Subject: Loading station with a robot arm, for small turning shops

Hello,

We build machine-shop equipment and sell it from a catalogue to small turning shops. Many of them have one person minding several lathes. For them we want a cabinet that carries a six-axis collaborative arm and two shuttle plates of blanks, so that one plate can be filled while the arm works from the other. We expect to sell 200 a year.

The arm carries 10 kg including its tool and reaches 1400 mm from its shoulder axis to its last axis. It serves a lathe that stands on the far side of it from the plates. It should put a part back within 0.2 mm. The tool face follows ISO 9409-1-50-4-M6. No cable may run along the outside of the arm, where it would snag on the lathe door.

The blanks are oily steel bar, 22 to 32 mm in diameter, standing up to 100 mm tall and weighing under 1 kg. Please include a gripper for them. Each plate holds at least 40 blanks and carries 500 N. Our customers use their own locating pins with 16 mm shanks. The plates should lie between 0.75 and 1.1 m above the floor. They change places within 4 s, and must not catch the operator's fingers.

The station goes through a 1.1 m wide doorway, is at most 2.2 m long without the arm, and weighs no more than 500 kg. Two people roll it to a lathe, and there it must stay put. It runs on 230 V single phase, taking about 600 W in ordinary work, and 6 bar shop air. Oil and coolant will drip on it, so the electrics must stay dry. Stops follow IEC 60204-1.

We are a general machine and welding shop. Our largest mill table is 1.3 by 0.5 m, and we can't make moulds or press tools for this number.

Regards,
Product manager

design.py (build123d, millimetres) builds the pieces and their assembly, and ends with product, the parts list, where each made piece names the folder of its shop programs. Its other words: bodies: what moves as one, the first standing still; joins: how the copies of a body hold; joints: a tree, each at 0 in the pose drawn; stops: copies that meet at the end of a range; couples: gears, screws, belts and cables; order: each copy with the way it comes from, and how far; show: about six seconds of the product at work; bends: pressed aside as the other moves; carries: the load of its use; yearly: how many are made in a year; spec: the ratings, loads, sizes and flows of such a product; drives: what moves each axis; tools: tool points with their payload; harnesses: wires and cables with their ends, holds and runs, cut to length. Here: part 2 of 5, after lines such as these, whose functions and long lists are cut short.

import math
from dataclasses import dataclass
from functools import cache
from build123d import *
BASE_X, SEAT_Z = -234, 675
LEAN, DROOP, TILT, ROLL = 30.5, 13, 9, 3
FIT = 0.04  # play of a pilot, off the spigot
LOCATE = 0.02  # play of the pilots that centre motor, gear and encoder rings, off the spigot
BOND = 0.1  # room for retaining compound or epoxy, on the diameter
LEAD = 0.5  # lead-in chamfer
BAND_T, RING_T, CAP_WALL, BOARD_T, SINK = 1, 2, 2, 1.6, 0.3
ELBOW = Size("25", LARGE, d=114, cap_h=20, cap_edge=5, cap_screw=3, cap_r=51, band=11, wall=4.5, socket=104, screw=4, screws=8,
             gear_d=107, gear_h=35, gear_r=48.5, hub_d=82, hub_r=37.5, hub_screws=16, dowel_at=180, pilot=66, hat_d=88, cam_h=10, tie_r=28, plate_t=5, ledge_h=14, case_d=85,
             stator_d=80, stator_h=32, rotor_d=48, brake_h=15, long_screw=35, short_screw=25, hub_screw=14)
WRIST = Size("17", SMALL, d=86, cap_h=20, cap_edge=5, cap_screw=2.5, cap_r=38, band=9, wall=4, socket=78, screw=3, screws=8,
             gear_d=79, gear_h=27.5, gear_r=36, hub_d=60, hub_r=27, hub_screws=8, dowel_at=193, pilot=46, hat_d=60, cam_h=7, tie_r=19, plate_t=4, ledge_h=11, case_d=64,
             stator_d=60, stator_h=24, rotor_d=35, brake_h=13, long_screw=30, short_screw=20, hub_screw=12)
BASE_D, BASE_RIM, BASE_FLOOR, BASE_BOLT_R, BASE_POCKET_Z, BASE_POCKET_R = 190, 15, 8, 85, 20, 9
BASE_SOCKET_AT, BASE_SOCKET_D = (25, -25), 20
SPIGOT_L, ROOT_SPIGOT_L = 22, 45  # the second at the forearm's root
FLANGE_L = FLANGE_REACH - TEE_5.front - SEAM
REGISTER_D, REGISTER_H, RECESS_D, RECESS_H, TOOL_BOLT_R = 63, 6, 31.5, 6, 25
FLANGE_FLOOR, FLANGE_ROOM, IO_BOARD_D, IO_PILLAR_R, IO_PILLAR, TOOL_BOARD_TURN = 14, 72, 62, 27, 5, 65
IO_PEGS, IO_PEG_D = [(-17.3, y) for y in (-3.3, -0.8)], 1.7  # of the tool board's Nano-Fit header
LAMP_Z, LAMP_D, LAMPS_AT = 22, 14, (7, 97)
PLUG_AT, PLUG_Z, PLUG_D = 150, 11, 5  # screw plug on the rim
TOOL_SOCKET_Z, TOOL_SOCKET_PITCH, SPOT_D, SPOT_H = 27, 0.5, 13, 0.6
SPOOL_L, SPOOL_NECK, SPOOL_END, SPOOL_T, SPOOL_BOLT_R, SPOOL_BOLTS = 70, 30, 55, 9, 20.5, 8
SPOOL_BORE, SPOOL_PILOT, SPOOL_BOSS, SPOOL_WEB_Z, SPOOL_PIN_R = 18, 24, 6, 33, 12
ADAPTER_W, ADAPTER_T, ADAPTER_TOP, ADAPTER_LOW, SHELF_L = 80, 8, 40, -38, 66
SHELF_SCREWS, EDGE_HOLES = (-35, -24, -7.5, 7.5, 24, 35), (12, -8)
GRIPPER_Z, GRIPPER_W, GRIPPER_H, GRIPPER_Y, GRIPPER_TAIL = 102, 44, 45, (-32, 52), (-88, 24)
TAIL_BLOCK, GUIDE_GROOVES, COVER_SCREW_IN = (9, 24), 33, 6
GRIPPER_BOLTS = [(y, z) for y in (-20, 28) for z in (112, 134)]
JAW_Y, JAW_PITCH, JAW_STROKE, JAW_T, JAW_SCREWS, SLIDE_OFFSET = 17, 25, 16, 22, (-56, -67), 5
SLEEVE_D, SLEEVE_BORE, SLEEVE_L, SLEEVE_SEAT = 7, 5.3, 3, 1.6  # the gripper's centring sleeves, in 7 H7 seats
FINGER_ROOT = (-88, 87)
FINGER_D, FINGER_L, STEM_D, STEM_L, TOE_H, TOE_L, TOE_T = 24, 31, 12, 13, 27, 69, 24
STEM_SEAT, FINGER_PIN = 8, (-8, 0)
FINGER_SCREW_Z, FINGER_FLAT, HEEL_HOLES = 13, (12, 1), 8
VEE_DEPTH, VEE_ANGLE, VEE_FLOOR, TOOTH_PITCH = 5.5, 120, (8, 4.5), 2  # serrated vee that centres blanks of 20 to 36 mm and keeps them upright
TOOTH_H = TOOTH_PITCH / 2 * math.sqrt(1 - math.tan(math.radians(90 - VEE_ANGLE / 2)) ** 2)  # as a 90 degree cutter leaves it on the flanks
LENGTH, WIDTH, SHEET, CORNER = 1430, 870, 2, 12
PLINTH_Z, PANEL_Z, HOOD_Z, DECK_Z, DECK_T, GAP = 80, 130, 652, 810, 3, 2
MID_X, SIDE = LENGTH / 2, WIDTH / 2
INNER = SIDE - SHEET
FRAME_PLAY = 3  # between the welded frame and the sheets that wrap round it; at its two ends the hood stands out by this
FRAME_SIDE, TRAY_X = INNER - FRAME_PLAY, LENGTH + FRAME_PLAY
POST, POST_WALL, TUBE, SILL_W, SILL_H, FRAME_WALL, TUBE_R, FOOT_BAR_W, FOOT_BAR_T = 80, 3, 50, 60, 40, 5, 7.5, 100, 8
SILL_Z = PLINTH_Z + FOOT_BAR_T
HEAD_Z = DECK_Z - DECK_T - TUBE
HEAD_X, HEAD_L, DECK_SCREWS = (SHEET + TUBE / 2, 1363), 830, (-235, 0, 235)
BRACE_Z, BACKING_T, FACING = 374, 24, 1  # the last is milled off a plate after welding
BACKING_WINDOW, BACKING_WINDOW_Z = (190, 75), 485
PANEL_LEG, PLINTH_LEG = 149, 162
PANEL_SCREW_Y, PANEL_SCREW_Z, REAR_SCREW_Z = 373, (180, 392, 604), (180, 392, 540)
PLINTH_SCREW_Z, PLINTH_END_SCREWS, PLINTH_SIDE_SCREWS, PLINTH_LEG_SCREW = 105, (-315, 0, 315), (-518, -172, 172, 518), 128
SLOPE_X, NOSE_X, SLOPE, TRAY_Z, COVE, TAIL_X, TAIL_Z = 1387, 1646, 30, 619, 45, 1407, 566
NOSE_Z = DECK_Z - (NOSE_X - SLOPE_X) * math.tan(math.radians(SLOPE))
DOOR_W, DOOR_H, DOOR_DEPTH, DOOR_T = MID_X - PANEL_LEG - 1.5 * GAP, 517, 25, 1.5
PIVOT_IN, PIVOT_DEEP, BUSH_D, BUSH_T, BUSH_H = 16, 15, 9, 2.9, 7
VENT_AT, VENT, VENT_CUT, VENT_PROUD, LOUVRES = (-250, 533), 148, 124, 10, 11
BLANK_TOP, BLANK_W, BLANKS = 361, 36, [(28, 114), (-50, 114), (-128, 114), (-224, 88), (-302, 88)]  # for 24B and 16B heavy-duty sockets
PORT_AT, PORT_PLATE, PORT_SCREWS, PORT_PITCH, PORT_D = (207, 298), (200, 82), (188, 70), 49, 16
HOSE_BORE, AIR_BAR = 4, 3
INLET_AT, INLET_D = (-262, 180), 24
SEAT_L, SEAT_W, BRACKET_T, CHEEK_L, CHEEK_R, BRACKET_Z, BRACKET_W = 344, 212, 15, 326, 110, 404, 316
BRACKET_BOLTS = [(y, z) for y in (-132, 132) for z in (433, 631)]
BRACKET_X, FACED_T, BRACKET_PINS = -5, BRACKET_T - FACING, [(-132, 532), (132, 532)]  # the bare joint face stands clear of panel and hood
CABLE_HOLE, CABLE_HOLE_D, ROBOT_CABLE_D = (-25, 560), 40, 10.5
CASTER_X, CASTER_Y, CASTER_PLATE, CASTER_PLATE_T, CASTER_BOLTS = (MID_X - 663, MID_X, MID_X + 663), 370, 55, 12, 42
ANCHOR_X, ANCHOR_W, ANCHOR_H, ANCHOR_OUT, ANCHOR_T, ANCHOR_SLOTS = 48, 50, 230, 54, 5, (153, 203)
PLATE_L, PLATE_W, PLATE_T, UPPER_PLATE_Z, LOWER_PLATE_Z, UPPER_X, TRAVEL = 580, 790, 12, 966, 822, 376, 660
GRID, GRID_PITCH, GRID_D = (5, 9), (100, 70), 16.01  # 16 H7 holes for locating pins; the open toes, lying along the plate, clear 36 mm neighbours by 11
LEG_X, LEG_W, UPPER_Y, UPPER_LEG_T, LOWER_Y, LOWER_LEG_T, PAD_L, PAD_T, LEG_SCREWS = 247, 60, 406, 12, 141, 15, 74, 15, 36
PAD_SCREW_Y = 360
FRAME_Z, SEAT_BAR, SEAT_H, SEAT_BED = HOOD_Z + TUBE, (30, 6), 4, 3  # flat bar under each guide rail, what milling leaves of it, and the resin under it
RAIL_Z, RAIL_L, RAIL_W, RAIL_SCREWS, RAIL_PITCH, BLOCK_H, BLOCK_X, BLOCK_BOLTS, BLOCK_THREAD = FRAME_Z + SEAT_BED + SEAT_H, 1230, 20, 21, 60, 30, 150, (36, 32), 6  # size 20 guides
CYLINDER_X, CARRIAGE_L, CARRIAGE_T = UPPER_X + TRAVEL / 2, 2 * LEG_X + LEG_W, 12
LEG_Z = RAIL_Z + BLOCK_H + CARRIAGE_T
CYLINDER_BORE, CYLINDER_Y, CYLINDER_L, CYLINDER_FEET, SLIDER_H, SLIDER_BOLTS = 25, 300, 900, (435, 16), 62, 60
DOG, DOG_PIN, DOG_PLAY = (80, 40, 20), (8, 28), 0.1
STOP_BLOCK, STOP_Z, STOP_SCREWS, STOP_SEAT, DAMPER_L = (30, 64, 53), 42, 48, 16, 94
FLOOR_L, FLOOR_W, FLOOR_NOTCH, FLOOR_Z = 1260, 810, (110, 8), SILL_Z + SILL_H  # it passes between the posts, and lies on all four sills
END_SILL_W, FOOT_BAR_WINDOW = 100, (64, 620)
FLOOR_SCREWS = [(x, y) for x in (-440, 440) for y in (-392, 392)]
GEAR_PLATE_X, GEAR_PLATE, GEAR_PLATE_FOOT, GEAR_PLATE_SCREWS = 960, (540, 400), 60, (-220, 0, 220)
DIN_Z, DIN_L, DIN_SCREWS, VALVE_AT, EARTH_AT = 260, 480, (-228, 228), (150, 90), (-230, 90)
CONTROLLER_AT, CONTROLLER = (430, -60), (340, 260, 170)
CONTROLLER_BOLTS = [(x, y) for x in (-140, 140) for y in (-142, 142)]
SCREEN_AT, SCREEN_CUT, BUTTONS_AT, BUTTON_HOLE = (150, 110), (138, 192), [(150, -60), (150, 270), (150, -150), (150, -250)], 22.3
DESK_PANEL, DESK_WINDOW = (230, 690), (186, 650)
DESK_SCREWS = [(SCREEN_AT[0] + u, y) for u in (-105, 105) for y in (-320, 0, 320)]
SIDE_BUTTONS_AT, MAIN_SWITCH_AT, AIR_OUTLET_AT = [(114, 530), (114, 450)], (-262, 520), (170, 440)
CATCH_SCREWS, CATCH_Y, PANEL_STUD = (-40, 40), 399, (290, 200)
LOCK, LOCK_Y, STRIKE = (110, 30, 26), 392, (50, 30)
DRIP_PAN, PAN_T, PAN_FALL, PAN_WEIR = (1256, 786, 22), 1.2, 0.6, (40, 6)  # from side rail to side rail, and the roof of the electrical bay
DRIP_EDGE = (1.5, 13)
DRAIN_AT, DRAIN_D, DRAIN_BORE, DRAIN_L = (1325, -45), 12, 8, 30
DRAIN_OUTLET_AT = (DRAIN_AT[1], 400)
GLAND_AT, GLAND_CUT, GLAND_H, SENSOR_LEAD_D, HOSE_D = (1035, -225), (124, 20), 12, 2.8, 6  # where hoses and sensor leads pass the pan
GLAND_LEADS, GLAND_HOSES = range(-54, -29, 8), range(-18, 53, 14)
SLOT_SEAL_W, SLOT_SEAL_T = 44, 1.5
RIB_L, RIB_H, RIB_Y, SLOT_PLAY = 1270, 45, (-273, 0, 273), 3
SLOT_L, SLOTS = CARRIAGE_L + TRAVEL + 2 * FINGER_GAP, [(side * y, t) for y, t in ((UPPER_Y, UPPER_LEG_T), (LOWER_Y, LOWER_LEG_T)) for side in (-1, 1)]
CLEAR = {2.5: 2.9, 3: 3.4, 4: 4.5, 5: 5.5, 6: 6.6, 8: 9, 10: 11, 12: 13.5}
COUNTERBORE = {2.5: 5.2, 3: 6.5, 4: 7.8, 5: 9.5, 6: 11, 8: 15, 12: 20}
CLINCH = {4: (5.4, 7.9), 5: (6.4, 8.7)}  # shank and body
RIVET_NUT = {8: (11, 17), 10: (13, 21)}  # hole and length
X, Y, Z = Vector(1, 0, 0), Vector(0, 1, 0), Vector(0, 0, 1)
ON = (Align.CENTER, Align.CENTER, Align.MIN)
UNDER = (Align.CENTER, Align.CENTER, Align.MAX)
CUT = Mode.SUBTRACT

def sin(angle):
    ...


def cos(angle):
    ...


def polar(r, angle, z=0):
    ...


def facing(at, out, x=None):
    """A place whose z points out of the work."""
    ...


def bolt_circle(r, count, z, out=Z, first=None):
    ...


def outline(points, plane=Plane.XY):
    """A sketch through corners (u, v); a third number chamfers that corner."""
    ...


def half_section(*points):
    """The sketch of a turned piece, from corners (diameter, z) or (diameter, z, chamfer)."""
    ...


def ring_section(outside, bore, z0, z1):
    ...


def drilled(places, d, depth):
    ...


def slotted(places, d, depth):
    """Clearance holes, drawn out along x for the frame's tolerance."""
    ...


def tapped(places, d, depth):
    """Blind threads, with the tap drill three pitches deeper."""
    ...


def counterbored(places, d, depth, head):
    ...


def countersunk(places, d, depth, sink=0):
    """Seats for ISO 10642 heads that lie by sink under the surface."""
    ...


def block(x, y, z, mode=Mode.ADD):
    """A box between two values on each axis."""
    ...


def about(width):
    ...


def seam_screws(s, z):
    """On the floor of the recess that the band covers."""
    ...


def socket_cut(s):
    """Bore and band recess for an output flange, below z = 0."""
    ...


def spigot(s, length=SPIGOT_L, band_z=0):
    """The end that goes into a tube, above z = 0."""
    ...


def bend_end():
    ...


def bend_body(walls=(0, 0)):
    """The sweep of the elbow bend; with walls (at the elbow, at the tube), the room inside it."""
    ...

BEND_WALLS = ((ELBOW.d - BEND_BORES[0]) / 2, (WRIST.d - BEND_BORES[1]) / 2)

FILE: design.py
@cache
def make_elbow_bend():
    s = ELBOW
    with BuildPart() as bend:
        add(bend_body())
        add(bend_body(BEND_WALLS), mode=CUT)
        revolve(half_section((s.socket, -s.band), (s.d - 2 * BAND_T, -s.band), (s.d - 2 * BAND_T, 0), (s.socket, 0, LEAD)))
        add(bend_end() * spigot(WRIST, ROOT_SPIGOT_L, RING_T))
        countersunk(seam_screws(s, -s.band / 2), s.screw, 2 * s.screw, SINK)
    return bend.part


@cache
def make_tool_flange():
    """Its face is z = 0, and its hollow opens toward -z."""
    s = WRIST
    with BuildPart() as flange:
        revolve(half_section((0, -RECESS_H), (RECESS_D, -RECESS_H), (RECESS_D, 0, LEAD), (REGISTER_D, 0, LEAD), (REGISTER_D, -REGISTER_H), (s.d, -REGISTER_H, 1.5),
                             (s.d, -FLANGE_L), (FLANGE_ROOM, -FLANGE_L), (FLANGE_ROOM, -FLANGE_FLOOR), (0, -FLANGE_FLOOR)))
        add(facing((0, 0, -FLANGE_L), -Z) * socket_cut(s), mode=CUT)
        countersunk(seam_screws(s, s.band / 2 - FLANGE_L), s.screw, 2 * s.screw, SINK)
        tapped(bolt_circle(TOOL_BOLT_R, 4, 0), 6, 8.5)
        drilled([Pos(TOOL_BOLT_R, 0)], 6.01, 6)  # 6 H7
        drilled([tool_socket_place() * Pos(0, 0, SPOT_H)], SPOT_D, SPOT_H)
        drilled([tool_socket_place()], 8, 8)  # M8 x 0.5 for an IEC 61076-2-104 socket
        tapped([plug_place()], PLUG_D, 8)
        tapped(bolt_circle(IO_PILLAR_R, 4, -FLANGE_FLOOR, -Z, TOOL_BOARD_TURN - 45), 3, 5.5)
        drilled(lamp_places(), LAMP_D - 1, 10)
    return flange.part


def tool_socket_place():
    return facing((0, SPOT_H - WRIST.d / 2, -TOOL_SOCKET_Z), -Y, X)


def plug_place():
    return facing(polar(WRIST.d / 2, PLUG_AT, -PLUG_Z), polar(1, PLUG_AT))


def lamp_places():
    return [facing(polar(WRIST.d / 2, a, -LAMP_Z), polar(1, a)) for a in LAMPS_AT]


@cache
def make_lamp_lens():
    with BuildPart() as lens:
        revolve(half_section((0, -7), (LAMP_D - 1 - BOND, -7, LEAD), (LAMP_D - 1 - BOND, 0), (LAMP_D, 0), (LAMP_D, 1, 0.6), (0, 1)))
    return lens.part


@cache
def make_tool_board():
    with BuildPart() as board:
        with BuildSketch():
            Circle(IO_BOARD_D / 2)
            with PolarLocations(IO_PILLAR_R, 4, 45):
                Circle(1.6, mode=CUT)
            with Locations(*IO_PEGS):
                Circle(IO_PEG_D / 2, mode=CUT)
        extrude(amount=BOARD_T)
    return board.part


@cache
def make_tool_socket():
    with BuildPart() as socket:
        with BuildSketch():
            RegularPolygon(5.5, 6, major_radius=False)
        extrude(amount=3)
        Cylinder(4.5, 5.5, align=ON)
        Cylinder(4, 8, align=UNDER)
    return socket.part


# ---------------------------------------------------------------- tool
SHELF_Z = SPOOL_L + ADAPTER_T
SHELF_TOP = ADAPTER_LOW + ADAPTER_T


@cache
def make_spool_foot():
    """It is screwed to the arm first, while a driver still reaches its screws."""
    top = SPOOL_T + SPOOL_BOSS
    with BuildPart() as foot:
        revolve(half_section((0, -4), (RECESS_D - FIT, -4, LEAD), (RECESS_D - FIT, 0), (REGISTER_D, 0, LEAD), (REGISTER_D, SPOOL_T, LEAD),
                             (SPOOL_BORE - FIT, SPOOL_T), (SPOOL_BORE - FIT, top, LEAD), (0, top)))
        drilled([Pos(0, 0, top)], 10, top + 4)
        drilled(bolt_circle(TOOL_BOLT_R, 4, SPOOL_T), CLEAR[6], SPOOL_T)
        drilled([facing((TOOL_BOLT_R, 0, 0), -Z)], 5.98, 5)
        drilled([Pos(-SPOOL_PIN_R, 0, SPOOL_T)], 2.98, 5)
    return foot.part


@cache
def make_spool():
    recess = SPOOL_T + SPOOL_BOSS + 0.5
    with BuildPart() as spool:
        revolve(half_section((SPOOL_BORE, SPOOL_T, 0.3), (SPOOL_NECK, SPOOL_T), (SPOOL_NECK, SPOOL_L - SPOOL_T), (SPOOL_END, SPOOL_L - SPOOL_T, LEAD), (SPOOL_END, SPOOL_L, LEAD),
                             (SPOOL_PILOT - FIT, SPOOL_L), (SPOOL_PILOT - FIT, SPOOL_L + 3, LEAD), (SPOOL_BORE, SPOOL_L + 3), (SPOOL_BORE, SPOOL_WEB_Z),
                             (CLEAR[10], SPOOL_WEB_Z), (CLEAR[10], recess), (SPOOL_BORE, recess)))
        drilled([facing((-SPOOL_PIN_R, 0, SPOOL_T), -Z)], 3.02, 6)
        drilled(bolt_circle(SPOOL_BOLT_R, SPOOL_BOLTS, SPOOL_L, first=0), 5, SPOOL_T)
    return spool.part


def shelf_screws(x):
    """They go up through the shelf into the plate's edge."""
    return [facing((x, y, SPOOL_L + ADAPTER_T / 2), -X) for y in SHELF_SCREWS]


@cache
def make_adapter_plate():
    with BuildPart() as plate:
        block((SHELF_TOP, ADAPTER_TOP), about(ADAPTER_W), (SPOOL_L, SHELF_Z))
        drilled([Pos(0, 0, SHELF_Z)], SPOOL_PILOT, ADAPTER_T)
        countersunk(bolt_circle(SPOOL_BOLT_R, SPOOL_BOLTS, SHELF_Z, first=0), 5, ADAPTER_T)
        tapped(shelf_screws(SHELF_TOP), 3, 9)
        tapped([facing((x, ADAPTER_W / 2, SPOOL_L + ADAPTER_T / 2), Y) for x in EDGE_HOLES], 4, 8)
    return plate.part


@cache
def make_adapter_shelf():
    with BuildPart() as shelf:
        block((ADAPTER_LOW, SHELF_TOP), about(ADAPTER_W), (SPOOL_L, SHELF_Z + SHELF_L))
        countersunk(shelf_screws(ADAPTER_LOW), 3, ADAPTER_T)
        countersunk([facing((SHELF_TOP, y, z), X) for y, z in GRIPPER_BOLTS], 5, ADAPTER_T)
    return shelf.part


def cover_screws(sunk):
    """In the corners of the gripper's end cover, so far under its face."""
    middle = facing((ADAPTER_LOW - GRIPPER_H / 2, GRIPPER_Y[1] - sunk, GRIPPER_Z + GRIPPER_W / 2), Y, X)
    return [middle * Pos(u, v) for u in about(GRIPPER_H - 2 * COVER_SCREW_IN) for v in about(GRIPPER_W - 2 * COVER_SCREW_IN)]


@cache
def make_gripper_body():
    """The motor lies in the tail; the jaw slides run in a tee slot that faces the wrist."""
    top, low, middle, joint = ADAPTER_LOW, ADAPTER_LOW - GRIPPER_H, sum(JAW_SCREWS) / 2, GRIPPER_TAIL[0] + TAIL_BLOCK[1]
    slot = [JAW_Y + side * (JAW_PITCH / 2 - SLIDE_OFFSET + 7 + JAW_STROKE) for side in (-1, 1)]
    with BuildPart() as body:
        block((low, top), GRIPPER_Y, (GRIPPER_Z, GRIPPER_Z + GRIPPER_W))
        chamfer(body.edges().filter_by(Axis.Y), 2)
        block((top - GRIPPER_TAIL[1], top), (GRIPPER_TAIL[0], GRIPPER_Y[0]), (GRIPPER_Z, GRIPPER_Z + GRIPPER_W - 10))
        block((middle - 12, middle + 12), slot, (GRIPPER_Z, GRIPPER_Z + 3), CUT)
        block((middle - 14, middle + 14), slot, (GRIPPER_Z + 3, GRIPPER_Z + 7), CUT)
        drilled([facing((top, y, z), X) for y, z in GRIPPER_BOLTS], 5, 8.5)
        drilled(cover_screws(0), COUNTERBORE[3], 3)
        drilled(cover_screws(3), 3, 7)
        block((top, top + TAIL_BLOCK[0]), (GRIPPER_TAIL[0], joint), (GRIPPER_Z, GRIPPER_Z + GRIPPER_W - 10))
        drilled([facing((x, joint - TAIL_BLOCK[1] / 2, GRIPPER_Z), -Z) for x in (top + 1, top - 11)], 7, 3)
        for y in (joint, joint + 14):
            block((top - GRIPPER_TAIL[1], top), (y, y + 4), (GRIPPER_Z, GRIPPER_Z + 2), CUT)
        for u in about(GUIDE_GROOVES):
            block([middle + u + w for w in about(3)], GRIPPER_Y, (GRIPPER_Z, GRIPPER_Z + 2), CUT)
        drilled([facing((middle + 3, slot[1] - y, GRIPPER_Z + 7), -Z) for y in (9, 20)], 7, 3)
        for u in about(14):  # sensor grooves
            block((low, low + 3), GRIPPER_Y, [GRIPPER_Z + GRIPPER_W / 2 + u + w for w in about(4)], CUT)
            block([middle + u + w for w in about(4)], GRIPPER_Y, (GRIPPER_Z + GRIPPER_W - 3, GRIPPER_Z + GRIPPER_W), CUT)
    return body.part


def sleeve_seats(out, y=0):
    """In the face between a slide and its jaw."""
    return [facing((x, y, GRIPPER_Z - 1), out) for x in JAW_SCREWS]


@cache
def make_gripper_slide():
    middle = sum(JAW_SCREWS) / 2
    with BuildPart() as slide:
        block((middle - 11.95, middle + 11.95), about(14), (GRIPPER_Z - 1, GRIPPER_Z + 3.05))
        block((middle - 13.95, middle + 13.95), about(14), (GRIPPER_Z + 3.05, GRIPPER_Z + 6.95))
        drilled(sleeve_seats(-Z), 4, 7)
        drilled(sleeve_seats(-Z), SLEEVE_D, SLEEVE_L / 2)
    return slide.part


@cache
def make_centring_sleeve():
    """Round a jaw screw, half in the slide and half in the jaw: a pair carries the grip's moment."""
    outside, end = SLEEVE_D - LOCATE, SLEEVE_L / 2
    with BuildPart() as sleeve:
        revolve(half_section((SLEEVE_BORE, -end), (outside, -end, 0.2), (outside, end, 0.2), (SLEEVE_BORE, end)))
    return sleeve.part


def finger_place():
    """Under a jaw, z up: the fingers hang plumb, seen from the side, when the wrist is tilted as it works."""
    return facing((FINGER_ROOT[0], 0, FINGER_ROOT[1]), (cos(TILT), 0, -sin(TILT)), (sin(TILT), 0, cos(TILT)))


def jaw_outline():
    face, top = GRIPPER_Z - 1, ADAPTER_LOW - 2
    foot = [(finger_place() * Pos(u, 0, v)).position for u, v in ((-5, 10), (-19, 10), (-19, 0), (14, 0))]
    return [(top, face), (top, face - 26), (top - 8, face - 26), (top - 8, foot[0].Z), *((p.X, p.Z) for p in foot[:3]), (foot[3].X, face)]


@cache
def make_jaw(side):
    """side: 1 or -1; the screws stand toward the other jaw."""
    with BuildPart() as jaw:
        extrude(outline(jaw_outline(), Plane.XZ), JAW_T / 2, both=True)
        fillet([e for e in jaw.edges().filter_by(Axis.Y) if abs(e.center().Z - jaw_outline()[3][1]) < 0.01], 3.5)
        counterbored([facing((x, -side * SLIDE_OFFSET, GRIPPER_Z - 27), -Z) for x in JAW_SCREWS], 4, 26, 12)
        drilled(sleeve_seats(Z, -side * SLIDE_OFFSET), SLEEVE_D, SLEEVE_SEAT)
        tapped([finger_place() * facing((0, 0, -1), -Z)], 6, 11)
        drilled([finger_place() * facing((*FINGER_PIN, -1), -Z)], 2.98, 6)
    return jaw.part


def finger_screw(r):
    return facing((-r, 0, -FINGER_SCREW_Z), -X)


@cache
def make_finger():
    length = FINGER_L + STEM_L + STEM_SEAT
    with BuildPart() as finger:
        revolve(half_section((CLEAR[6], 0), (FINGER_D, 0, 1), (FINGER_D, -FINGER_L, 5), (STEM_D, -FINGER_L), (STEM_D, -length, LEAD), (CLEAR[6], -length)))
        drilled([Pos(*FINGER_PIN)], 3.02, 6)
        block((-FINGER_D / 2, FINGER_FLAT[1] - FINGER_D / 2), about(FINGER_D), [z - FINGER_SCREW_Z for z in about(FINGER_FLAT[0])], CUT)
        drilled([finger_screw(FINGER_D / 2)], 5, FINGER_D / 2)
    return finger.part


def vee_section(side, depth, z):
    """A vee with its tip cut off at the floor, open toward side along y."""
    spread, floor = math.tan(math.radians(VEE_ANGLE / 2)), VEE_FLOOR[1]
    half = [((depth - sunk) * spread, side * (TOE_T / 2 - sunk)) for sunk in (-1, floor)]
    return outline([*half, *((-x, y) for x, y in reversed(half))], Plane.XY.offset(z))


def tooth_roots():
    return [-(k + 0.5) * TOOTH_PITCH for k in range(TOE_H // TOOTH_PITCH)]


@cache
def make_toe(side):
    """side: 1 or -1; the vee faces the other toe, and its hardened teeth lie across the pull."""
    with BuildPart() as toe:
        extrude(outline([(14, 0, 5), (-14, 0), (-14, -14), (-24, 5 - TOE_H), (-TOE_L, 3 - TOE_H), (-TOE_L, -TOE_H), (14, 2 - TOE_H)], Plane.XZ), TOE_T / 2, both=True)
        fillet([e for e in toe.edges().filter_by(Axis.Y) if -30 < e.center().X < 0 and e.center().Z < -1], 6.5)
        drilled([Pos()], STEM_D + BOND, STEM_SEAT)
        fillet(toe.edges(Select.LAST).sort_by(Axis.Z)[0], LEAD)
        counterbored([facing((0, 0, -TOE_H), -Z)], 6, TOE_H, 9)
        teeth = [row for z in tooth_roots() for row in ((VEE_DEPTH + TOOTH_H, z), (VEE_DEPTH, z - TOOTH_PITCH / 2))]
        loft([vee_section(side, *row) for row in [(VEE_DEPTH, 0), *teeth]], ruled=True, mode=CUT)
        block(about(VEE_FLOOR[0]), (side * TOE_T / 2, side * (TOE_T / 2 - VEE_FLOOR[1])), (-TOE_H, 0), CUT)
        tapped([facing((-14, y, -STEM_SEAT / 2), -X) for y in about(HEEL_HOLES)], 3, 4)
    return toe.part


# ---------------------------------------------------------------- station frame
SIDE_SPAN, END_SPAN = LENGTH - 2 * (SHEET + POST), 2 * (FRAME_SIDE - POST)
POST_X, POST_Y, POST_L = SHEET + POST / 2, FRAME_SIDE - POST / 2, HEAD_Z - SILL_Z
SILL_Y, RAIL_Y = FRAME_SIDE - SILL_W / 2, FRAME_SIDE - TUBE / 2
BEAM_L, BEARER_L = LENGTH - 2 * (SHEET + TUBE), 2 * RAIL_Y
PIVOT_X, PIVOT_Y = MID_X - PANEL_LEG - GAP - PIVOT_IN, SIDE - PIVOT_DEEP
RAIL_HOLES = [(k - (RAIL_SCREWS - 1) / 2) * RAIL_PITCH for k in range(RAIL_SCREWS)]
DRIVE_LINES, SILL_SCREWS = (CYLINDER_Y, 0), (*PLINTH_SIDE_SCREWS, *about(LENGTH - 2 * PLINTH_LEG_SCREW))


def box_tube(plane, w, h, length, r=TUBE_R, wall=FRAME_WALL):
    with BuildSketch(plane) as section:
        RectangleRounded(w, h, r)
        RectangleRounded(w - 2 * wall, h - 2 * wall, r - wall, mode=CUT)
    extrude(section.sketch, length / 2, both=True)


def square(x, y, z, out=Z):
    return [facing((u, v, z), out) for u in about(x) for v in about(y)]


@cache
def make_foot_bar():
    with BuildPart() as bar:
        with BuildSketch():
            RectangleRounded(FOOT_BAR_W, 2 * FRAME_SIDE, CORNER - SHEET)
            RectangleRounded(*FOOT_BAR_WINDOW, 20, mode=CUT)
        extrude(amount=FOOT_BAR_T)
        drilled([Pos(0, y) * at for y in about(2 * CASTER_Y) for at in square(CASTER_BOLTS, CASTER_BOLTS, FOOT_BAR_T)], 5, FOOT_BAR_T)
    return bar.part


@cache
def make_post(side):
    """Its end face looks toward -x, its side face toward side (1 or -1) along y."""
    middle = SILL_Z + POST_L / 2
    with BuildPart() as post:
        box_tube(Plane.XY, POST, POST, POST_L, CORNER - SHEET, POST_WALL)
        drilled([facing((-POST / 2, side * (PANEL_SCREW_Y - POST_Y), z - middle), -X) for z in {*PANEL_SCREW_Z, *REAR_SCREW_Z}], RIVET_NUT[8][0], POST_WALL)
        drilled([facing((ANCHOR_X - POST_X, side * POST / 2, z - middle), Y * side) for z in ANCHOR_SLOTS], RIVET_NUT[10][0], POST_WALL)
    return post.part


@cache
def make_side_sill():
    with BuildPart() as sill:
        box_tube(Plane.YZ, SILL_W, SILL_H, SIDE_SPAN)
        drilled([facing((x, -SILL_W / 2, PLINTH_SCREW_Z - SILL_Z - SILL_H / 2), -Y) for x in SILL_SCREWS], RIVET_NUT[8][0], FRAME_WALL)
        drilled([Pos(x, SILL_Y + y, SILL_H / 2) for x, y in FLOOR_SCREWS if y < 0], 5, FRAME_WALL)
        drilled([Pos(x, SILL_Y - LOCK_Y, SILL_H / 2) for x in CATCH_SCREWS], 5, FRAME_WALL)
        drilled([Pos(x, SILL_Y - PIVOT_Y, SILL_H / 2) for x in about(2 * PIVOT_X)], 5, FRAME_WALL)
    return sill.part


@cache
def make_end_sill():
    with BuildPart() as sill:
        box_tube(Plane.XZ, END_SILL_W, SILL_H, END_SPAN, 2 * POST_WALL, POST_WALL)
        drilled([facing((-END_SILL_W / 2, y, PLINTH_SCREW_Z - SILL_Z - SILL_H / 2), -X) for y in PLINTH_END_SCREWS], RIVET_NUT[8][0], POST_WALL)
    return sill.part


@cache
def make_brace():
    with BuildPart() as brace:
        box_tube(Plane.XZ, SILL_W, SILL_H, END_SPAN)
        drilled([facing((SILL_W / 2, CABLE_HOLE[0] + 9, 0), X)], 3, FRAME_WALL)
    return brace.part


@cache
def make_side_rail():
    with BuildPart() as rail:
        box_tube(Plane.YZ, TUBE, TUBE, SIDE_SPAN)
        drilled([Pos(x, RAIL_Y - UPPER_Y, TUBE / 2) for x in RAIL_HOLES], 5, FRAME_WALL)
        drilled([facing((x, RAIL_Y - PIVOT_Y, -TUBE / 2), -Z) for x in about(2 * PIVOT_X)], 5, FRAME_WALL)
        drilled([facing((x, RAIL_Y - CATCH_Y, -TUBE / 2), -Z) for x in CATCH_SCREWS], 4, FRAME_WALL)
    return rail.part


@cache
def make_end_rail():
    with BuildPart() as rail:
        box_tube(Plane.XZ, TUBE, TUBE, END_SPAN)
        drilled([Pos(0, y + v, TUBE / 2) for y in DRIVE_LINES for v in about(STOP_SCREWS)], 5, FRAME_WALL)
    return rail.part


@cache
def make_bed_beam():
    with BuildPart() as beam:
        box_tube(Plane.YZ, TUBE, TUBE, BEAM_L)
        drilled([Pos(x, 0, TUBE / 2) for x in RAIL_HOLES], 5, FRAME_WALL)
    return beam.part


@cache
def make_rail_seat():
    """Milled as a loose bar, with a shoulder toward +y that the rail is pushed against."""
    with BuildPart() as seat:
        Box(RAIL_L, *SEAT_BAR, align=ON)
        block(about(RAIL_L), (-SEAT_BAR[0], RAIL_W / 2), (SEAT_H, SEAT_BAR[1]), CUT)
        drilled([Pos(x, 0, SEAT_H) for x in RAIL_HOLES], CLEAR[5], SEAT_H)
    return seat.part


@cache
def make_seat_bed():
    """It takes up what the welded frame is out of flat."""
    with BuildPart() as bed:
        Box(RAIL_L, SEAT_BAR[0], SEAT_BED, align=ON)
        drilled([Pos(x, 0, SEAT_BED) for x in RAIL_HOLES], CLEAR[5], SEAT_BED)
    return bed.part


@cache
def make_bearer():
    with BuildPart() as bearer:
        box_tube(Plane.XZ, TUBE, TUBE, BEARER_L)
        drilled([Pos(0, y + v, TUBE / 2) for y in DRIVE_LINES for v in about(2 * CYLINDER_FEET[1])], 5, FRAME_WALL)
    return bearer.part


@cache
def make_head_rail():
    with BuildPart() as rail:
        box_tube(Plane.XZ, TUBE, TUBE, HEAD_L)
        drilled([Pos(0, y, TUBE / 2) for y in DECK_SCREWS], 5, FRAME_WALL)
        drilled([Pos(0, y + v, TUBE / 2) for y in DRIVE_LINES for v in about(STOP_SCREWS)], 12, TUBE)  # for the driver of the stop blocks' screws
    return rail.part


def on_end(y, z, x=0):
    """A place on the robot end, looking out."""
    return facing((x, y, z), -X, -Y)


@cache
def make_backing_plate():
    with BuildPart() as plate:
        block((0, BACKING_T), about(BRACKET_W), (BRACE_Z + SILL_H, HOOD_Z))
        drilled([on_end(*at) for at in BRACKET_BOLTS], 12, BACKING_T)
        drilled([on_end(*at) for at in BRACKET_PINS], 9.98, BACKING_T)
        drilled([on_end(*CABLE_HOLE)], CABLE_HOLE_D, BACKING_T)
        with BuildSketch(Plane(on_end(0, BACKING_WINDOW_Z))):
            RectangleRounded(*BACKING_WINDOW, 25)
        extrude(amount=-BACKING_T, mode=CUT)
    return plate.part


@cache
def make_floor():
    with BuildPart() as floor:
        Box(FLOOR_L, FLOOR_W, DECK_T, align=ON)
        with GridLocations(FLOOR_L, FLOOR_W, 2, 2):  # the doors' heels swing through these notches
            Box(2 * FLOOR_NOTCH[0], 2 * FLOOR_NOTCH[1], DECK_T, align=ON, mode=CUT)
        drilled([Pos(x, y, DECK_T) for x, y in FLOOR_SCREWS], CLEAR[5], DECK_T)
        drilled([Pos(x, y, DECK_T) for x in CATCH_SCREWS for y in about(2 * LOCK_Y)], CLEAR[5], DECK_T)
        drilled([Pos(CONTROLLER_AT[0] - MID_X + x, CONTROLLER_AT[1] + y, DECK_T) for x, y in CONTROLLER_BOLTS], CLINCH[5][0], DECK_T)
        drilled([Pos(GEAR_PLATE_X - MID_X + x, GEAR_PLATE_FOOT - 20, DECK_T) for x in GEAR_PLATE_SCREWS], CLINCH[5][0], DECK_T)
    return floor.part


# ---------------------------------------------------------------- station sheet metal
def folded(plane, outside, inside, t, r):
    """The section of a bent sheet, from the corners of its two faces; r is the inner radius."""
    with BuildSketch(plane) as section:
        add(outline([*outside, *reversed(inside)]))
        for corners, radius in ((outside, r + t), (inside, r)):
            fillet([v for v in section.vertices() if any(abs(v.X - x) + abs(v.Y - y) < 0.01 for x, y in corners[1:-1])], radius)
    return section.sketch


def wrap(leg):
    """A sheet round one end of the cabinet, seen from above."""
    return folded(Plane.XY, [(leg, -SIDE), (0, -SIDE), (0, SIDE), (leg, SIDE)], [(leg, -INNER), (SHEET, -INNER), (SHEET, INNER), (leg, INNER)], SHEET, CORNER - SHEET)


@cache
def make_plinth_end():
    z = PLINTH_SCREW_Z - PLINTH_Z
    with BuildPart() as plinth:
        extrude(wrap(PLINTH_LEG), PANEL_Z - PLINTH_Z, dir=Z)
        slotted([on_end(y, z) for y in PLINTH_END_SCREWS] + [facing((PLINTH_LEG_SCREW, side * SIDE, z), Y * side, X) for side in (-1, 1)], 8, SHEET)
    return plinth.part


@cache
def make_plinth_side():
    with BuildPart() as plinth:
        Box(LENGTH - 2 * PLINTH_LEG - 1, PANEL_Z - PLINTH_Z, SHEET, align=UNDER)
        drilled([Pos(x, 0) for x in PLINTH_SIDE_SCREWS], CLEAR[8], SHEET)
    return plinth.part


def anchor_bolts():
    return [facing((ANCHOR_X, side * SIDE, z), Y * side) for side in (-1, 1) for z in ANCHOR_SLOTS]


def side_buttons():
    """The second emergency stop and the brake release, within reach of the arm."""
    return [facing((x, SIDE, z), Y, X) for x, z in SIDE_BUTTONS_AT]


def knock_out(y, height):
    """Two slits that leave a blank on two bridges, and the four holes of the socket that can take its place."""
    with BuildSketch(Plane.YZ) as slits:
        with Locations((y, BLANK_TOP - height / 2)):
            Rectangle(BLANK_W, height)
            Rectangle(BLANK_W - 2 * SHEET, height - 2 * SHEET, mode=CUT)
            Rectangle(BLANK_W, 3, mode=CUT)
            with GridLocations(BLANK_W - 4, height + 16, 2, 2):
                Circle(CLEAR[4] / 2)
    return slits.sketch

@cache
def make_end_panel():
    with BuildPart() as panel:
        extrude(Pos(0, 0, PANEL_Z + 0.5) * wrap(PANEL_LEG), HOOD_Z - PANEL_Z - 1, dir=Z)
        slotted([on_end(y, z) for y in about(2 * PANEL_SCREW_Y) for z in PANEL_SCREW_Z], 8, SHEET)
        drilled(anchor_bolts(), CLEAR[10], SHEET)
        block((0, SHEET), about(BRACKET_W + 2 * GAP), (BRACKET_Z - GAP, HOOD_Z), CUT)  # it comes off past the bracket
        drilled([on_end(*INLET_AT)], INLET_D + 0.4, SHEET)
        drilled(side_buttons(), BUTTON_HOLE, SHEET)
        drilled([on_end(*PORT_AT) * at for at in square(*PORT_SCREWS, 0)], CLINCH[4][0], SHEET)
        with Locations(on_end(*PORT_AT)):
            Box(3 * PORT_PITCH, PORT_PITCH, SHEET, align=UNDER, mode=CUT)
        with Locations(on_end(*VENT_AT)):
            Box(VENT_CUT, VENT_CUT, SHEET, align=UNDER, mode=CUT)
        for y, height in BLANKS:
            extrude(knock_out(y, height), SHEET, dir=X, mode=CUT)
    return panel.part


@cache
def make_rear_panel():
    with BuildPart() as panel:
        extrude(Pos(0, 0, PANEL_Z + 0.5) * wrap(PANEL_LEG), HOOD_Z - PANEL_Z - 1, dir=Z)
        block((0, LENGTH - TAIL_X + 1), about(WIDTH), (TAIL_Z - 1, HOOD_Z), CUT)
        drilled(anchor_bolts(), CLEAR[10], SHEET)
        slotted([on_end(y, z) for y in about(2 * PANEL_SCREW_Y) for z in REAR_SCREW_Z], 8, SHEET)
        drilled([on_end(-y, z) for y, z in (MAIN_SWITCH_AT, DRAIN_OUTLET_AT)], BUTTON_HOLE, SHEET)
        with Locations(on_end(-AIR_OUTLET_AT[0], AIR_OUTLET_AT[1])):
            Box(VENT_CUT, VENT_CUT, SHEET, align=UNDER, mode=CUT)
    return panel.part


@cache
def make_port_plate():
    with BuildPart() as plate:
        with BuildSketch():
            RectangleRounded(*PORT_PLATE, 2)
            with GridLocations(PORT_PITCH, 1, 3, 1):
                Circle(PORT_D / 2 + 0.2, mode=CUT)
            with GridLocations(*PORT_SCREWS, 2, 2):
                Circle(CLEAR[4] / 2, mode=CUT)
        extrude(amount=SHEET)
    return plate.part


def pan(x0, width, y0, depth, height, t):
    """A sheet with four folded rims and open corners, at half height; its face looks toward -y."""
    x1, y1, h, relief = x0 + width, y0 + depth, height / 2, 2 * t + 0.5
    extrude(folded(Plane.XY, [(x0, y1), (x0, y0), (x1, y0), (x1, y1)], [(x0 + t, y1), (x0 + t, y0 + t), (x1 - t, y0 + t), (x1 - t, y1)], t, t), h - relief, both=True)
    extrude(folded(Plane.YZ.offset(x0 + relief), [(y1, -h), (y0, -h), (y0, h), (y1, h)], [(y1, t - h), (y0 + t, t - h), (y0 + t, h - t), (y1, h - t)], t, t), width - 2 * relief, dir=X)


@cache
def make_door():
    """The origin lies on its pivot."""
    with BuildPart() as door:
        pan(-PIVOT_IN, DOOR_W, -PIVOT_DEEP, DOOR_DEPTH, DOOR_H, DOOR_T)
        Cylinder(BUSH_D / 2 + 0.25, DOOR_H, mode=CUT)
    return door.part


@cache
def make_door_strike():
    with BuildPart() as strike:
        Box(*STRIKE, DECK_T, align=UNDER)
    return strike.part


@cache
def make_door_lock():
    length, depth, height = LOCK
    face = LOCK_Y + DOOR_DEPTH - SIDE
    with BuildPart() as lock:
        block(about(length), (face, face + depth), (0, height))
        drilled([Pos(x, 0, height) for x in CATCH_SCREWS], CLEAR[5], height)
    return lock.part


def on_pan(x, y):
    """A place on the drip pan's underside, from the station's x and y."""
    return facing((x - MID_X, 0, -y), -Y, X)


@cache
def make_drip_pan():
    """Its rims are level, and its bottom falls toward the drain. Its corners are sealed when it is welded in."""
    length, width, depth = DRIP_PAN
    rise = length * math.tan(math.radians(PAN_FALL))
    with BuildPart() as tray:
        pan(-length / 2, length, 0, depth + rise, width, PAN_T)
        extrude(outline([(-length, depth - rise), (length, depth + rise), (length, 3 * depth), (-length, 3 * depth)]), width, both=True, mode=CUT)
        drilled([on_pan(*DRAIN_AT)], DRAIN_BORE, PAN_T)
        with Locations(on_pan(*GLAND_AT)):
            Box(*GLAND_CUT, PAN_T, align=UNDER, mode=CUT)
        with Locations((length / 2 - PAN_WEIR[0], depth + rise / 2, -width / 2)):  # should the drain clog, it spills here, far from the electrics
            Box(PAN_WEIR[0], 2 * PAN_WEIR[1], 4 * PAN_T, mode=CUT)
    return tray.part


@cache
def make_drip_edge():
    """It stands on a side rail's outer corner, stitched and sealed: what seeps through the slot above runs round the ends of the rail seat into the pan."""
    with BuildPart() as edge:
        Box(SIDE_SPAN, *DRIP_EDGE, align=ON)
    return edge.part


@cache
def make_drain_stub():
    with BuildPart() as stub:
        revolve(ring_section(DRAIN_D, DRAIN_BORE, 0, DRAIN_L))
    return stub.part


@cache
def make_pan_gland():
    """Its lip lies under the pan (z = 0), and its body stands above what collects there."""
    length, width = GLAND_CUT
    with BuildPart() as gland:
        for rim, z in ((5, (-GLAND_H, -PAN_T)), (0.2, (-PAN_T, 0)), (1, (0, 2))):
            block(about(length + 2 * rim), about(width + 2 * rim), z)
        for row, d in ((GLAND_LEADS, SENSOR_LEAD_D), (GLAND_HOSES, HOSE_D)):
            drilled([Pos(x, 0, 2) for x in row], d - 0.2, GLAND_H + 2)
    return gland.part


@cache
def make_slot_seal(shuttle_x, leg_t):
    """Two lips that meet under a slot of the deck. They are drawn turned up where the legs stand, and close again behind them."""
    with BuildPart() as seal:
        Box(SLOT_L, SLOT_SEAL_W, SLOT_SEAL_T, align=UNDER)
        Box(SLOT_L - 10, 0.2, SLOT_SEAL_T, align=UNDER, mode=CUT)
        with Locations(*[(shuttle_x - CYLINDER_X + x, 0, -SLOT_SEAL_T) for x in about(2 * LEG_X)]):
            Box(LEG_W, leg_t + 2 * SLOT_SEAL_T, SLOT_SEAL_T + DECK_T, align=ON)
            Box(LEG_W, leg_t, SLOT_SEAL_T + DECK_T, align=ON, mode=CUT)
    return seal.part


@cache
def make_pivot_bush():
    with BuildPart() as bush:
        revolve(half_section((CLEAR[5], 0), (14, 0, 0.3), (14, BUSH_T), (BUSH_D, BUSH_T), (BUSH_D, BUSH_H, 0.3), (CLEAR[5], BUSH_H)))
    return bush.part


@cache
def make_door_catch():
    with BuildPart() as catch:
        block(about(110), (CATCH_Y + DOOR_DEPTH - SIDE, 9), (-12, 0))
        drilled([Pos(x, 0) for x in CATCH_SCREWS], CLEAR[4], 12)
    return catch.part


@cache
def make_fascia(side):
    """Half of the top surround: half the robot end, one long side and the console's cheek."""
    end, hem = -FRAME_PLAY, HOOD_Z + 1
    with BuildPart() as fascia:
        extrude(folded(Plane.XY.offset(TAIL_Z), [(end, 0), (end, side * SIDE), (NOSE_X, side * SIDE)],
                       [(end + SHEET, 0), (end + SHEET, side * INNER), (NOSE_X, side * INNER)], SHEET, CORNER - SHEET), DECK_Z - TAIL_Z, dir=Z)
        with BuildSketch(Plane.XZ) as cheek:
            add(outline([(end, hem), (TAIL_X, hem), (TAIL_X, TAIL_Z), (TRAY_X, TAIL_Z), (TRAY_X, TRAY_Z), (NOSE_X, TRAY_Z), (NOSE_X, NOSE_Z), (SLOPE_X, DECK_Z), (end, DECK_Z)]))
            fillet(cheek.vertices().sort_by_distance((TRAY_X, TRAY_Z))[0], COVE)
        extrude(amount=WIDTH, both=True, mode=Mode.INTERSECT)
    return fascia.part


def on_console(down, y):
    """A place on the sloped face, from its top edge."""
    return facing((down * cos(SLOPE), y, -down * sin(SLOPE)), (sin(SLOPE), 0, cos(SLOPE)), (cos(SLOPE), 0, -sin(SLOPE)))


@cache
def make_console():
    """The origin lies on its top edge."""
    x, z, low, t = NOSE_X - SLOPE_X, NOSE_Z - DECK_Z, TRAY_Z - DECK_Z, SHEET
    inside = [(-t * sin(SLOPE), -t * cos(SLOPE)), (x - t, z - t * (1 - sin(SLOPE)) / cos(SLOPE)), (x - t, low)]
    with BuildPart() as console:
        extrude(folded(Plane.XZ, [(0, 0), (x, z), (x, low)], inside, t, t), INNER, both=True)
        with Locations(on_console(SCREEN_AT[0], 0)):
            Box(*DESK_WINDOW, t, align=UNDER, mode=CUT)
        drilled([on_console(*at) for at in DESK_SCREWS], CLINCH[4][0], t)
    return console.part


@cache
def make_console_panel():
    """It lifts out with screen and buttons; x runs down the slope from the console's top edge."""
    with BuildPart() as panel:
        with BuildSketch():
            with Locations((SCREEN_AT[0], 0)):
                RectangleRounded(*DESK_PANEL, 5)
            with Locations(SCREEN_AT):
                Rectangle(*SCREEN_CUT, mode=CUT)
            with Locations(*BUTTONS_AT):
                Circle(BUTTON_HOLE / 2, mode=CUT)
            with Locations(*DESK_SCREWS):
                Circle(CLEAR[4] / 2, mode=CUT)
        extrude(amount=SHEET)
    return panel.part


@cache
def make_console_tray():
    x, low = NOSE_X - SHEET - TRAY_X, TAIL_Z - TRAY_Z
    with BuildPart() as tray:
        extrude(folded(Plane.XZ, [(x, SHEET), (-SHEET, SHEET), (-SHEET, low)], [(x, 0), (0, 0), (0, low)], SHEET, COVE), INNER, both=True)
    return tray.part


@cache
def make_deck():
    with BuildPart() as deck:
        with BuildSketch() as sheet:
            add(outline([(SHEET - FRAME_PLAY, -INNER), (SLOPE_X - 1, -INNER), (SLOPE_X - 1, INNER), (SHEET - FRAME_PLAY, INNER)]))
            fillet(sheet.vertices().group_by(Axis.X)[0], CORNER - SHEET)
            for y, t in SLOTS:
                with Locations((CYLINDER_X, y)):
                    RectangleRounded(SLOT_L, t + 2 * SLOT_PLAY, SLOT_PLAY, mode=CUT)
        extrude(amount=DECK_T, dir=Z)
        drilled([Pos(x, y, DECK_T) for x in HEAD_X for y in DECK_SCREWS], CLEAR[8], DECK_T)  # wide, to set the slots to the legs
    return deck.part


@cache
def make_deck_rib():
    with BuildPart() as rib:
        Box(RIB_L, DECK_T, RIB_H, align=UNDER)
    return rib.part


def on_gear_plate(x, z):
    return facing((x, 0, z), -Y, X)


def gear_plate_nuts():
    return [on_gear_plate(x, DIN_Z) for x in DIN_SCREWS] + [on_gear_plate(VALVE_AT[0] + x, VALVE_AT[1]) for x in about(80)]


@cache
def make_gear_plate():
    (width, height), t = GEAR_PLATE, DECK_T
    with BuildPart() as plate:
        extrude(folded(Plane.YZ, [(0, height), (0, 0), (GEAR_PLATE_FOOT, 0)], [(t, height), (t, t), (GEAR_PLATE_FOOT, t)], t, t), width / 2, both=True)
        drilled([Pos(x, GEAR_PLATE_FOOT - 20, t) for x in GEAR_PLATE_SCREWS], CLEAR[5], t)
        drilled(gear_plate_nuts(), CLINCH[5][0], t)
    return plate.part


# ---------------------------------------------------------------- robot bracket, anchors, casters
@cache
def make_seat_plate():
    """The origin lies on its top, on the base axis."""
    with BuildPart() as seat:
        block((-BASE_X - SEAT_L, BRACKET_X - BASE_X - 1), about(SEAT_W), (-FACED_T, 0))
        fillet(seat.edges().filter_by(Axis.Z).group_by(Axis.X)[0], 15)
        drilled(bolt_circle(BASE_BOLT_R, 4, 0), 8, BRACKET_T)
        drilled(bolt_circle(BASE_BOLT_R, 2, 0), 7.98, BRACKET_T)
        drilled([Pos(*BASE_SOCKET_AT)], CABLE_HOLE_D, BRACKET_T)
    return seat.part


CHEEK_H, CHEEK_X = SEAT_Z - FACED_T - BRACKET_Z, BRACKET_X - FACED_T


@cache
def make_cheek():
    with BuildPart() as cheek:
        with BuildSketch() as side:
            Rectangle(CHEEK_L + CHEEK_X, CHEEK_H, align=(Align.MAX, Align.MIN))
            fillet(side.vertices().group_by(Axis.X)[0].sort_by(Axis.Y)[0], CHEEK_R)
        extrude(amount=BRACKET_T / 2, both=True)
    return cheek.part


@cache
def make_bracket_flange():
    with BuildPart() as flange:
        block((0, FACED_T), about(BRACKET_W), (BRACKET_Z, BRACKET_Z + CHEEK_H))
        fillet(flange.edges().filter_by(Axis.X), 10)
        counterbored([on_end(*at) for at in BRACKET_BOLTS], 12, BRACKET_T, 8)
        drilled([facing((FACED_T, *at), X) for at in BRACKET_PINS], 10.02, 9)
        drilled([on_end(*CABLE_HOLE)], CABLE_HOLE_D, BRACKET_T)
    return flange.part


@cache
def make_anchor():
    """A slotted back with its gusset folded out along -y."""
    half, t = ANCHOR_W / 2, ANCHOR_T
    with BuildPart() as anchor:
        extrude(folded(Plane.XY.offset(t), [(-half, 0), (half, 0), (half, -ANCHOR_OUT)], [(-half, -t), (half - t, -t), (half - t, -ANCHOR_OUT)], t, t), ANCHOR_H - t, dir=Z)
        extrude(outline([(-ANCHOR_OUT, t), (-2 * t - 1, ANCHOR_H), (-ANCHOR_OUT, ANCHOR_H)], Plane.YZ), ANCHOR_W, dir=X, mode=CUT)
        chamfer(anchor.edges().filter_by(Axis.Y).group_by(Axis.Z)[-1].sort_by(Axis.X)[0], 10)
        with BuildSketch(Plane.XZ):
            with Locations(*[(0, z) for z in ANCHOR_SLOTS]):
                SlotOverall(36, CLEAR[10], rotation=90)
        extrude(amount=t, mode=CUT)
    return anchor.part


@cache
def make_anchor_foot():
    with BuildPart() as foot:
        block(about(ANCHOR_W), (-ANCHOR_OUT, 0), (0, ANCHOR_T))
        drilled([Pos(-3, -31, ANCHOR_T)], 18, ANCHOR_T)
    return foot.part


@cache
def make_caster_plate():
    with BuildPart() as plate:
        Box(CASTER_PLATE, CASTER_PLATE, CASTER_PLATE_T, align=UNDER)
        fillet(plate.edges().filter_by(Axis.Z), 5)
        revolve(half_section((0, -CASTER_PLATE_T), (20.1, -CASTER_PLATE_T), (20.1, -8), (28.1, -8), (28.1, -4), (0, -4)), mode=CUT)
        counterbored(square(CASTER_BOLTS, CASTER_BOLTS, -CASTER_PLATE_T, -Z), 5, CASTER_PLATE_T, 3)
    return plate.part


WHEEL_D, WHEEL_W, WHEEL_TRAIL = 42, 25, 26


def wheel_place():
    return facing((WHEEL_TRAIL, 0, WHEEL_D / 2 - PLINTH_Z), Y)


@cache
def make_caster_fork():
    """Swivelling body, with the levelling foot drawn up and its thumb wheel in a window."""
    top = -CASTER_PLATE_T
    with BuildPart() as fork:
        extrude(outline([(-27, top - 7, 5), (16, top - 7), (38, top - 32), (38, top - 57, 7), (-27, top - 57, 5)], Plane.XZ), 16, both=True)
        with Locations(wheel_place()):
            Cylinder(WHEEL_D / 2 + 3, WHEEL_W + 1, mode=CUT)
            Cylinder(4, 36)
        for y in about(32):  # side ribs
            block((-27, 38), (y - 1, y + 1), (top - 38, top - 36))
        block((-23, 4), about(32), (top - 32, top - 16), CUT)
        with Locations((-9.5, 0, top - 24)):
            Cylinder(5, 16)
            Cylinder(13, 6)
        with Locations((-9.5, 0, top - 57)):
            Cylinder(13, 3, align=UNDER)
        revolve(half_section((0, top - 7), (32, top - 7), (32, top - 0.05), (20, top - 0.05), (20, -7.95), (28, -7.95), (28, -4), (0, -4)))
    return fork.part


@cache
def make_caster_wheel():
    with BuildPart() as wheel:
        revolve(half_section((8, -WHEEL_W / 2), (WHEEL_D, -WHEEL_W / 2, 2), (WHEEL_D, WHEEL_W / 2, 2), (8, WHEEL_W / 2)))
    return wheel.part


# ---------------------------------------------------------------- shuttles
def leg_holes(y, z, out=Z):
    return [facing((x + u, y, z), out) for x in about(2 * LEG_X) for u in about(LEG_SCREWS)]


def dog_pins(y, z):
    """The drive block pushes between these two pins, and is free to rise, shift and tilt."""
    return [Pos(x, y, z) for x in about(DOG[0] + DOG_PLAY + DOG_PIN[0])]


def block_holes(y, z):
    return [Pos(x, y) * at for x in about(2 * BLOCK_X) for at in square(*BLOCK_BOLTS, z)]


@cache
def make_stock_plate(screw_y):
    with BuildPart() as plate:
        with BuildSketch():
            RectangleRounded(PLATE_L, PLATE_W, 3)
            with GridLocations(*GRID_PITCH, *GRID):
                Circle(GRID_D / 2, mode=CUT)
        extrude(amount=PLATE_T)
        countersunk(leg_holes(screw_y, PLATE_T) + leg_holes(-screw_y, PLATE_T), 6, PLATE_T)
    return plate.part


@cache
def make_lower_leg():
    height = LOWER_PLATE_Z - LEG_Z
    with BuildPart() as leg:
        Box(LEG_W, LOWER_LEG_T, height, align=ON)
        tapped([facing((x, 0, z), out) for x in about(LEG_SCREWS) for z, out in ((0, -Z), (height, Z))], 6, 15)
    return leg.part


@cache
def make_pad():
    """Reaches from the top of a leg (the origin) along +y under the plate."""
    with BuildPart() as pad:
        block(about(LEG_W), (-UPPER_LEG_T / 2, PAD_L - UPPER_LEG_T / 2), (0, PAD_T))
        counterbored([Pos(x, 0, PAD_T) for x in about(LEG_SCREWS)], 5, PAD_T, 5.5)
        drilled([Pos(x, UPPER_Y - PAD_SCREW_Y, PAD_T) for x in about(LEG_SCREWS)], 6, PAD_T)
    return pad.part


@cache
def make_upper_leg():
    height = UPPER_PLATE_Z - PAD_T - LEG_Z
    with BuildPart() as leg:
        Box(LEG_W, UPPER_LEG_T, height, align=ON)
        tapped([facing((x, 0, 0), -Z) for x in about(LEG_SCREWS)], 6, 15)
        tapped([Pos(x, 0, height) for x in about(LEG_SCREWS)], 5, 13)
    return leg.part


@cache
def make_upper_carriage():
    """Over one outer rail (y = 0); its wing along -y takes the drive."""
    drive = CYLINDER_Y - UPPER_Y
    with BuildPart() as carriage:
        block(about(CARRIAGE_L), (drive - 22, 22), (0, CARRIAGE_T))
        drilled(block_holes(0, CARRIAGE_T), CLEAR[5], CARRIAGE_T)
        drilled(leg_holes(0, CARRIAGE_T), CLEAR[6], CARRIAGE_T)
        drilled(dog_pins(drive, CARRIAGE_T), 7.98, CARRIAGE_T)
    return carriage.part


@cache
def make_lower_carriage():
    with BuildPart() as carriage:
        Box(CARRIAGE_L, 2 * LOWER_Y + 44, CARRIAGE_T, align=ON)
        for y in about(2 * LOWER_Y):
            drilled(block_holes(y, CARRIAGE_T), CLEAR[5], CARRIAGE_T)
            drilled(leg_holes(y, CARRIAGE_T), CLEAR[6], CARRIAGE_T)
        drilled(dog_pins(0, CARRIAGE_T), 7.98, CARRIAGE_T)
    return carriage.part


@cache
def make_drive_block():
    with BuildPart() as dog:
        Box(*DOG, align=ON)
        countersunk([Pos(x, 0, DOG[2]) for x in about(SLIDER_BOLTS)], 6, DOG[2])
    return dog.part


def rail_section(play=0):
    y = RAIL_W / 2 + play
    half = [(y, 0), (y, 7), (y - 3, 10), (y, 13), (y, 17.5 + play)]
    return outline([*half, *((-y, z) for y, z in reversed(half))], Plane.YZ)


@cache
def make_guide_rail():
    with BuildPart() as rail:
        extrude(rail_section(), RAIL_L / 2, both=True)
        counterbored([Pos(x, 0, 17.5) for x in RAIL_HOLES], 5, 17.5, 8.5)
    return rail.part


@cache
def make_guide_block():
    with BuildPart() as runner:
        block(about(76), about(44), (4.6, BLOCK_H))
        extrude(rail_section(0.04), 40, both=True, mode=CUT)
        drilled(square(*BLOCK_BOLTS, BLOCK_H), 5, BLOCK_THREAD)
    return runner.part


def brake_port():
    return facing((CYLINDER_L / 2 - 37, -40, 38), -Y)


@cache
def make_cylinder_barrel():
    foot_x, foot_y = CYLINDER_FEET
    barrel, bore = CYLINDER_L - 60, CYLINDER_L - 80
    with BuildPart() as cylinder:
        Box(barrel, 52, 52, align=ON)
        chamfer(cylinder.edges().filter_by(Axis.X).group_by(Axis.Z)[-1], 4)
        Box(CYLINDER_L, 52, 5, align=ON)
        drilled([facing((bore / 2, 0, 26), X)], CYLINDER_BORE, bore)
        block(about(bore), about(8), (26, 52), CUT)
        drilled(square(2 * foot_x, 2 * foot_y, 5), CLEAR[5], 5)
        ports = [facing((x, -40, 20), -Y) for x in about(bore - 10)]
        with Locations(*ports, brake_port()):
            Cylinder(6, 14, align=UNDER)
        drilled([brake_port()], HOSE_BORE, 20)
        drilled(ports, HOSE_BORE, 40)
    return cylinder.part


@cache
def make_cylinder_slider():
    with BuildPart() as slider:
        with Locations(facing((0, 0, 26), X)):
            Cylinder(CYLINDER_BORE / 2 - 0.04, 150)
        block(about(100), about(7.9), (26, 53))
        block(about(120), about(44), (52.1, SLIDER_H))
        drilled([Pos(x, 0, SLIDER_H) for x in about(SLIDER_BOLTS)], 6, 12)
    return slider.part


@cache
def make_end_sensor():
    with BuildPart() as sensor:
        Box(28, 6, 5, align=ON)
    return sensor.part


@cache
def make_stop_block():
    with BuildPart() as stop:
        Box(*STOP_BLOCK[:2], STOP_SEAT, align=ON)
        Box(STOP_BLOCK[0], 24, STOP_BLOCK[2], align=ON)
        fillet([e for e in stop.edges().filter_by(Axis.X).group_by(Axis.Z)[1] if abs(e.center().Y) < 20], 4.5)
        drilled([Pos(0, y, STOP_SEAT) for y in about(STOP_SCREWS)], CLEAR[5], STOP_SEAT)
        drilled([facing((STOP_BLOCK[0] / 2, 0, STOP_Z), X)], 14, STOP_BLOCK[0])
    return stop.part


@cache
def make_damper():
    """Its striking face is z = 0, with the rod pushed home."""
    with BuildPart() as damper:
        revolve(half_section((0, 0), (12, 0, 1), (12, -8), (14, -8), (14, -DAMPER_L, 1), (0, -DAMPER_L)))
    return damper.part


@cache
def make_lock_nut(d, across, height):
    with BuildPart() as nut:
        with BuildSketch():
            RegularPolygon(across / 2, 6, major_radius=False)
            Circle(d / 2, mode=CUT)
        extrude(amount=height)
    return nut.part


# ---------------------------------------------------------------- bought electrics
@cache
def make_vent(depth, blades=0):
    """A louvred filter; with blades, the filter fan."""
    body = VENT_CUT - 0.4
    with BuildPart() as fan:
        Box(VENT, VENT, VENT_PROUD, align=ON)
        chamfer(fan.edges().group_by(Axis.Z)[-1], 2)
        for k in range(LOUVRES):
            y = VENT / 2 - 8 - 12 * k
            extrude(outline([(y, VENT_PROUD), (y - 7, VENT_PROUD), (y - 2, 2), (y + 3, 2)], Plane.YZ), VENT / 2 - 5, both=True, mode=CUT)
        Box(body, body, depth, align=UNDER)
        drilled([facing((0, 0, -depth), -Z)], 116, depth + 3)
        if blades:
            with Locations((0, 0, -20)):
                Cylinder(24, depth - 20, align=UNDER)
                with PolarLocations(41, blades):
                    Box(38, 30, 2, rotation=(35, 0, 0), align=UNDER)
        for side in (-1, 1):  # barbs that snap behind the panel
            extrude(outline([(side * body / 2, -SHEET - 0.1), (side * (body / 2 + 0.8), -SHEET - 0.1), (side * body / 2, -8)], Plane.XZ), 15, both=True)
    return fan.part


@cache
def make_panel_fitting(head, proud, thread, length, bore=0):
    """A round fitting that a nut holds in a panel (z = 0)."""
    with BuildPart() as fitting:
        revolve(half_section((0, proud - 1), (head - 5, proud - 1), (head - 5, proud), (head, proud, 1), (head, 0), (thread, 0), (thread, -length, 1), (0, -length)))
        if bore:
            drilled([Pos(0, 0, proud)], bore, proud + length)
    return fitting.part


@cache
def make_stop_button():
    with BuildPart() as button:
        revolve(half_section((0, 28), (40, 28, 5), (40, 16), (22, 16), (22, 8), (30, 8), (30, 0), (22, 0), (22, -40, 1), (0, -40)))
    return button.part


@cache
def make_main_switch():
    with BuildPart() as switch:
        Box(48, 48, 6, align=ON)
        Cylinder(18, 14, align=ON)
        Box(10, 40, 28, align=ON)
        Cylinder(11, 40, align=UNDER)
    return switch.part


@cache
def make_touch_screen():
    with BuildPart() as screen:
        Box(SCREEN_CUT[0] + 10, SCREEN_CUT[1] + 10, 5, align=ON)
        fillet(screen.edges().filter_by(Axis.Z), 4)
        block(about(88), about(155), (4, 5), CUT)
        Box(SCREEN_CUT[0] - 0.4, SCREEN_CUT[1] - 0.4, 32, align=UNDER)
        for x in about(SCREEN_CUT[0] - 0.4):
            extrude(outline([(x, -SHEET - 0.1), (x + math.copysign(0.8, x), -SHEET - 0.1), (x, -8)], Plane.XZ), 15, both=True)
    return screen.part
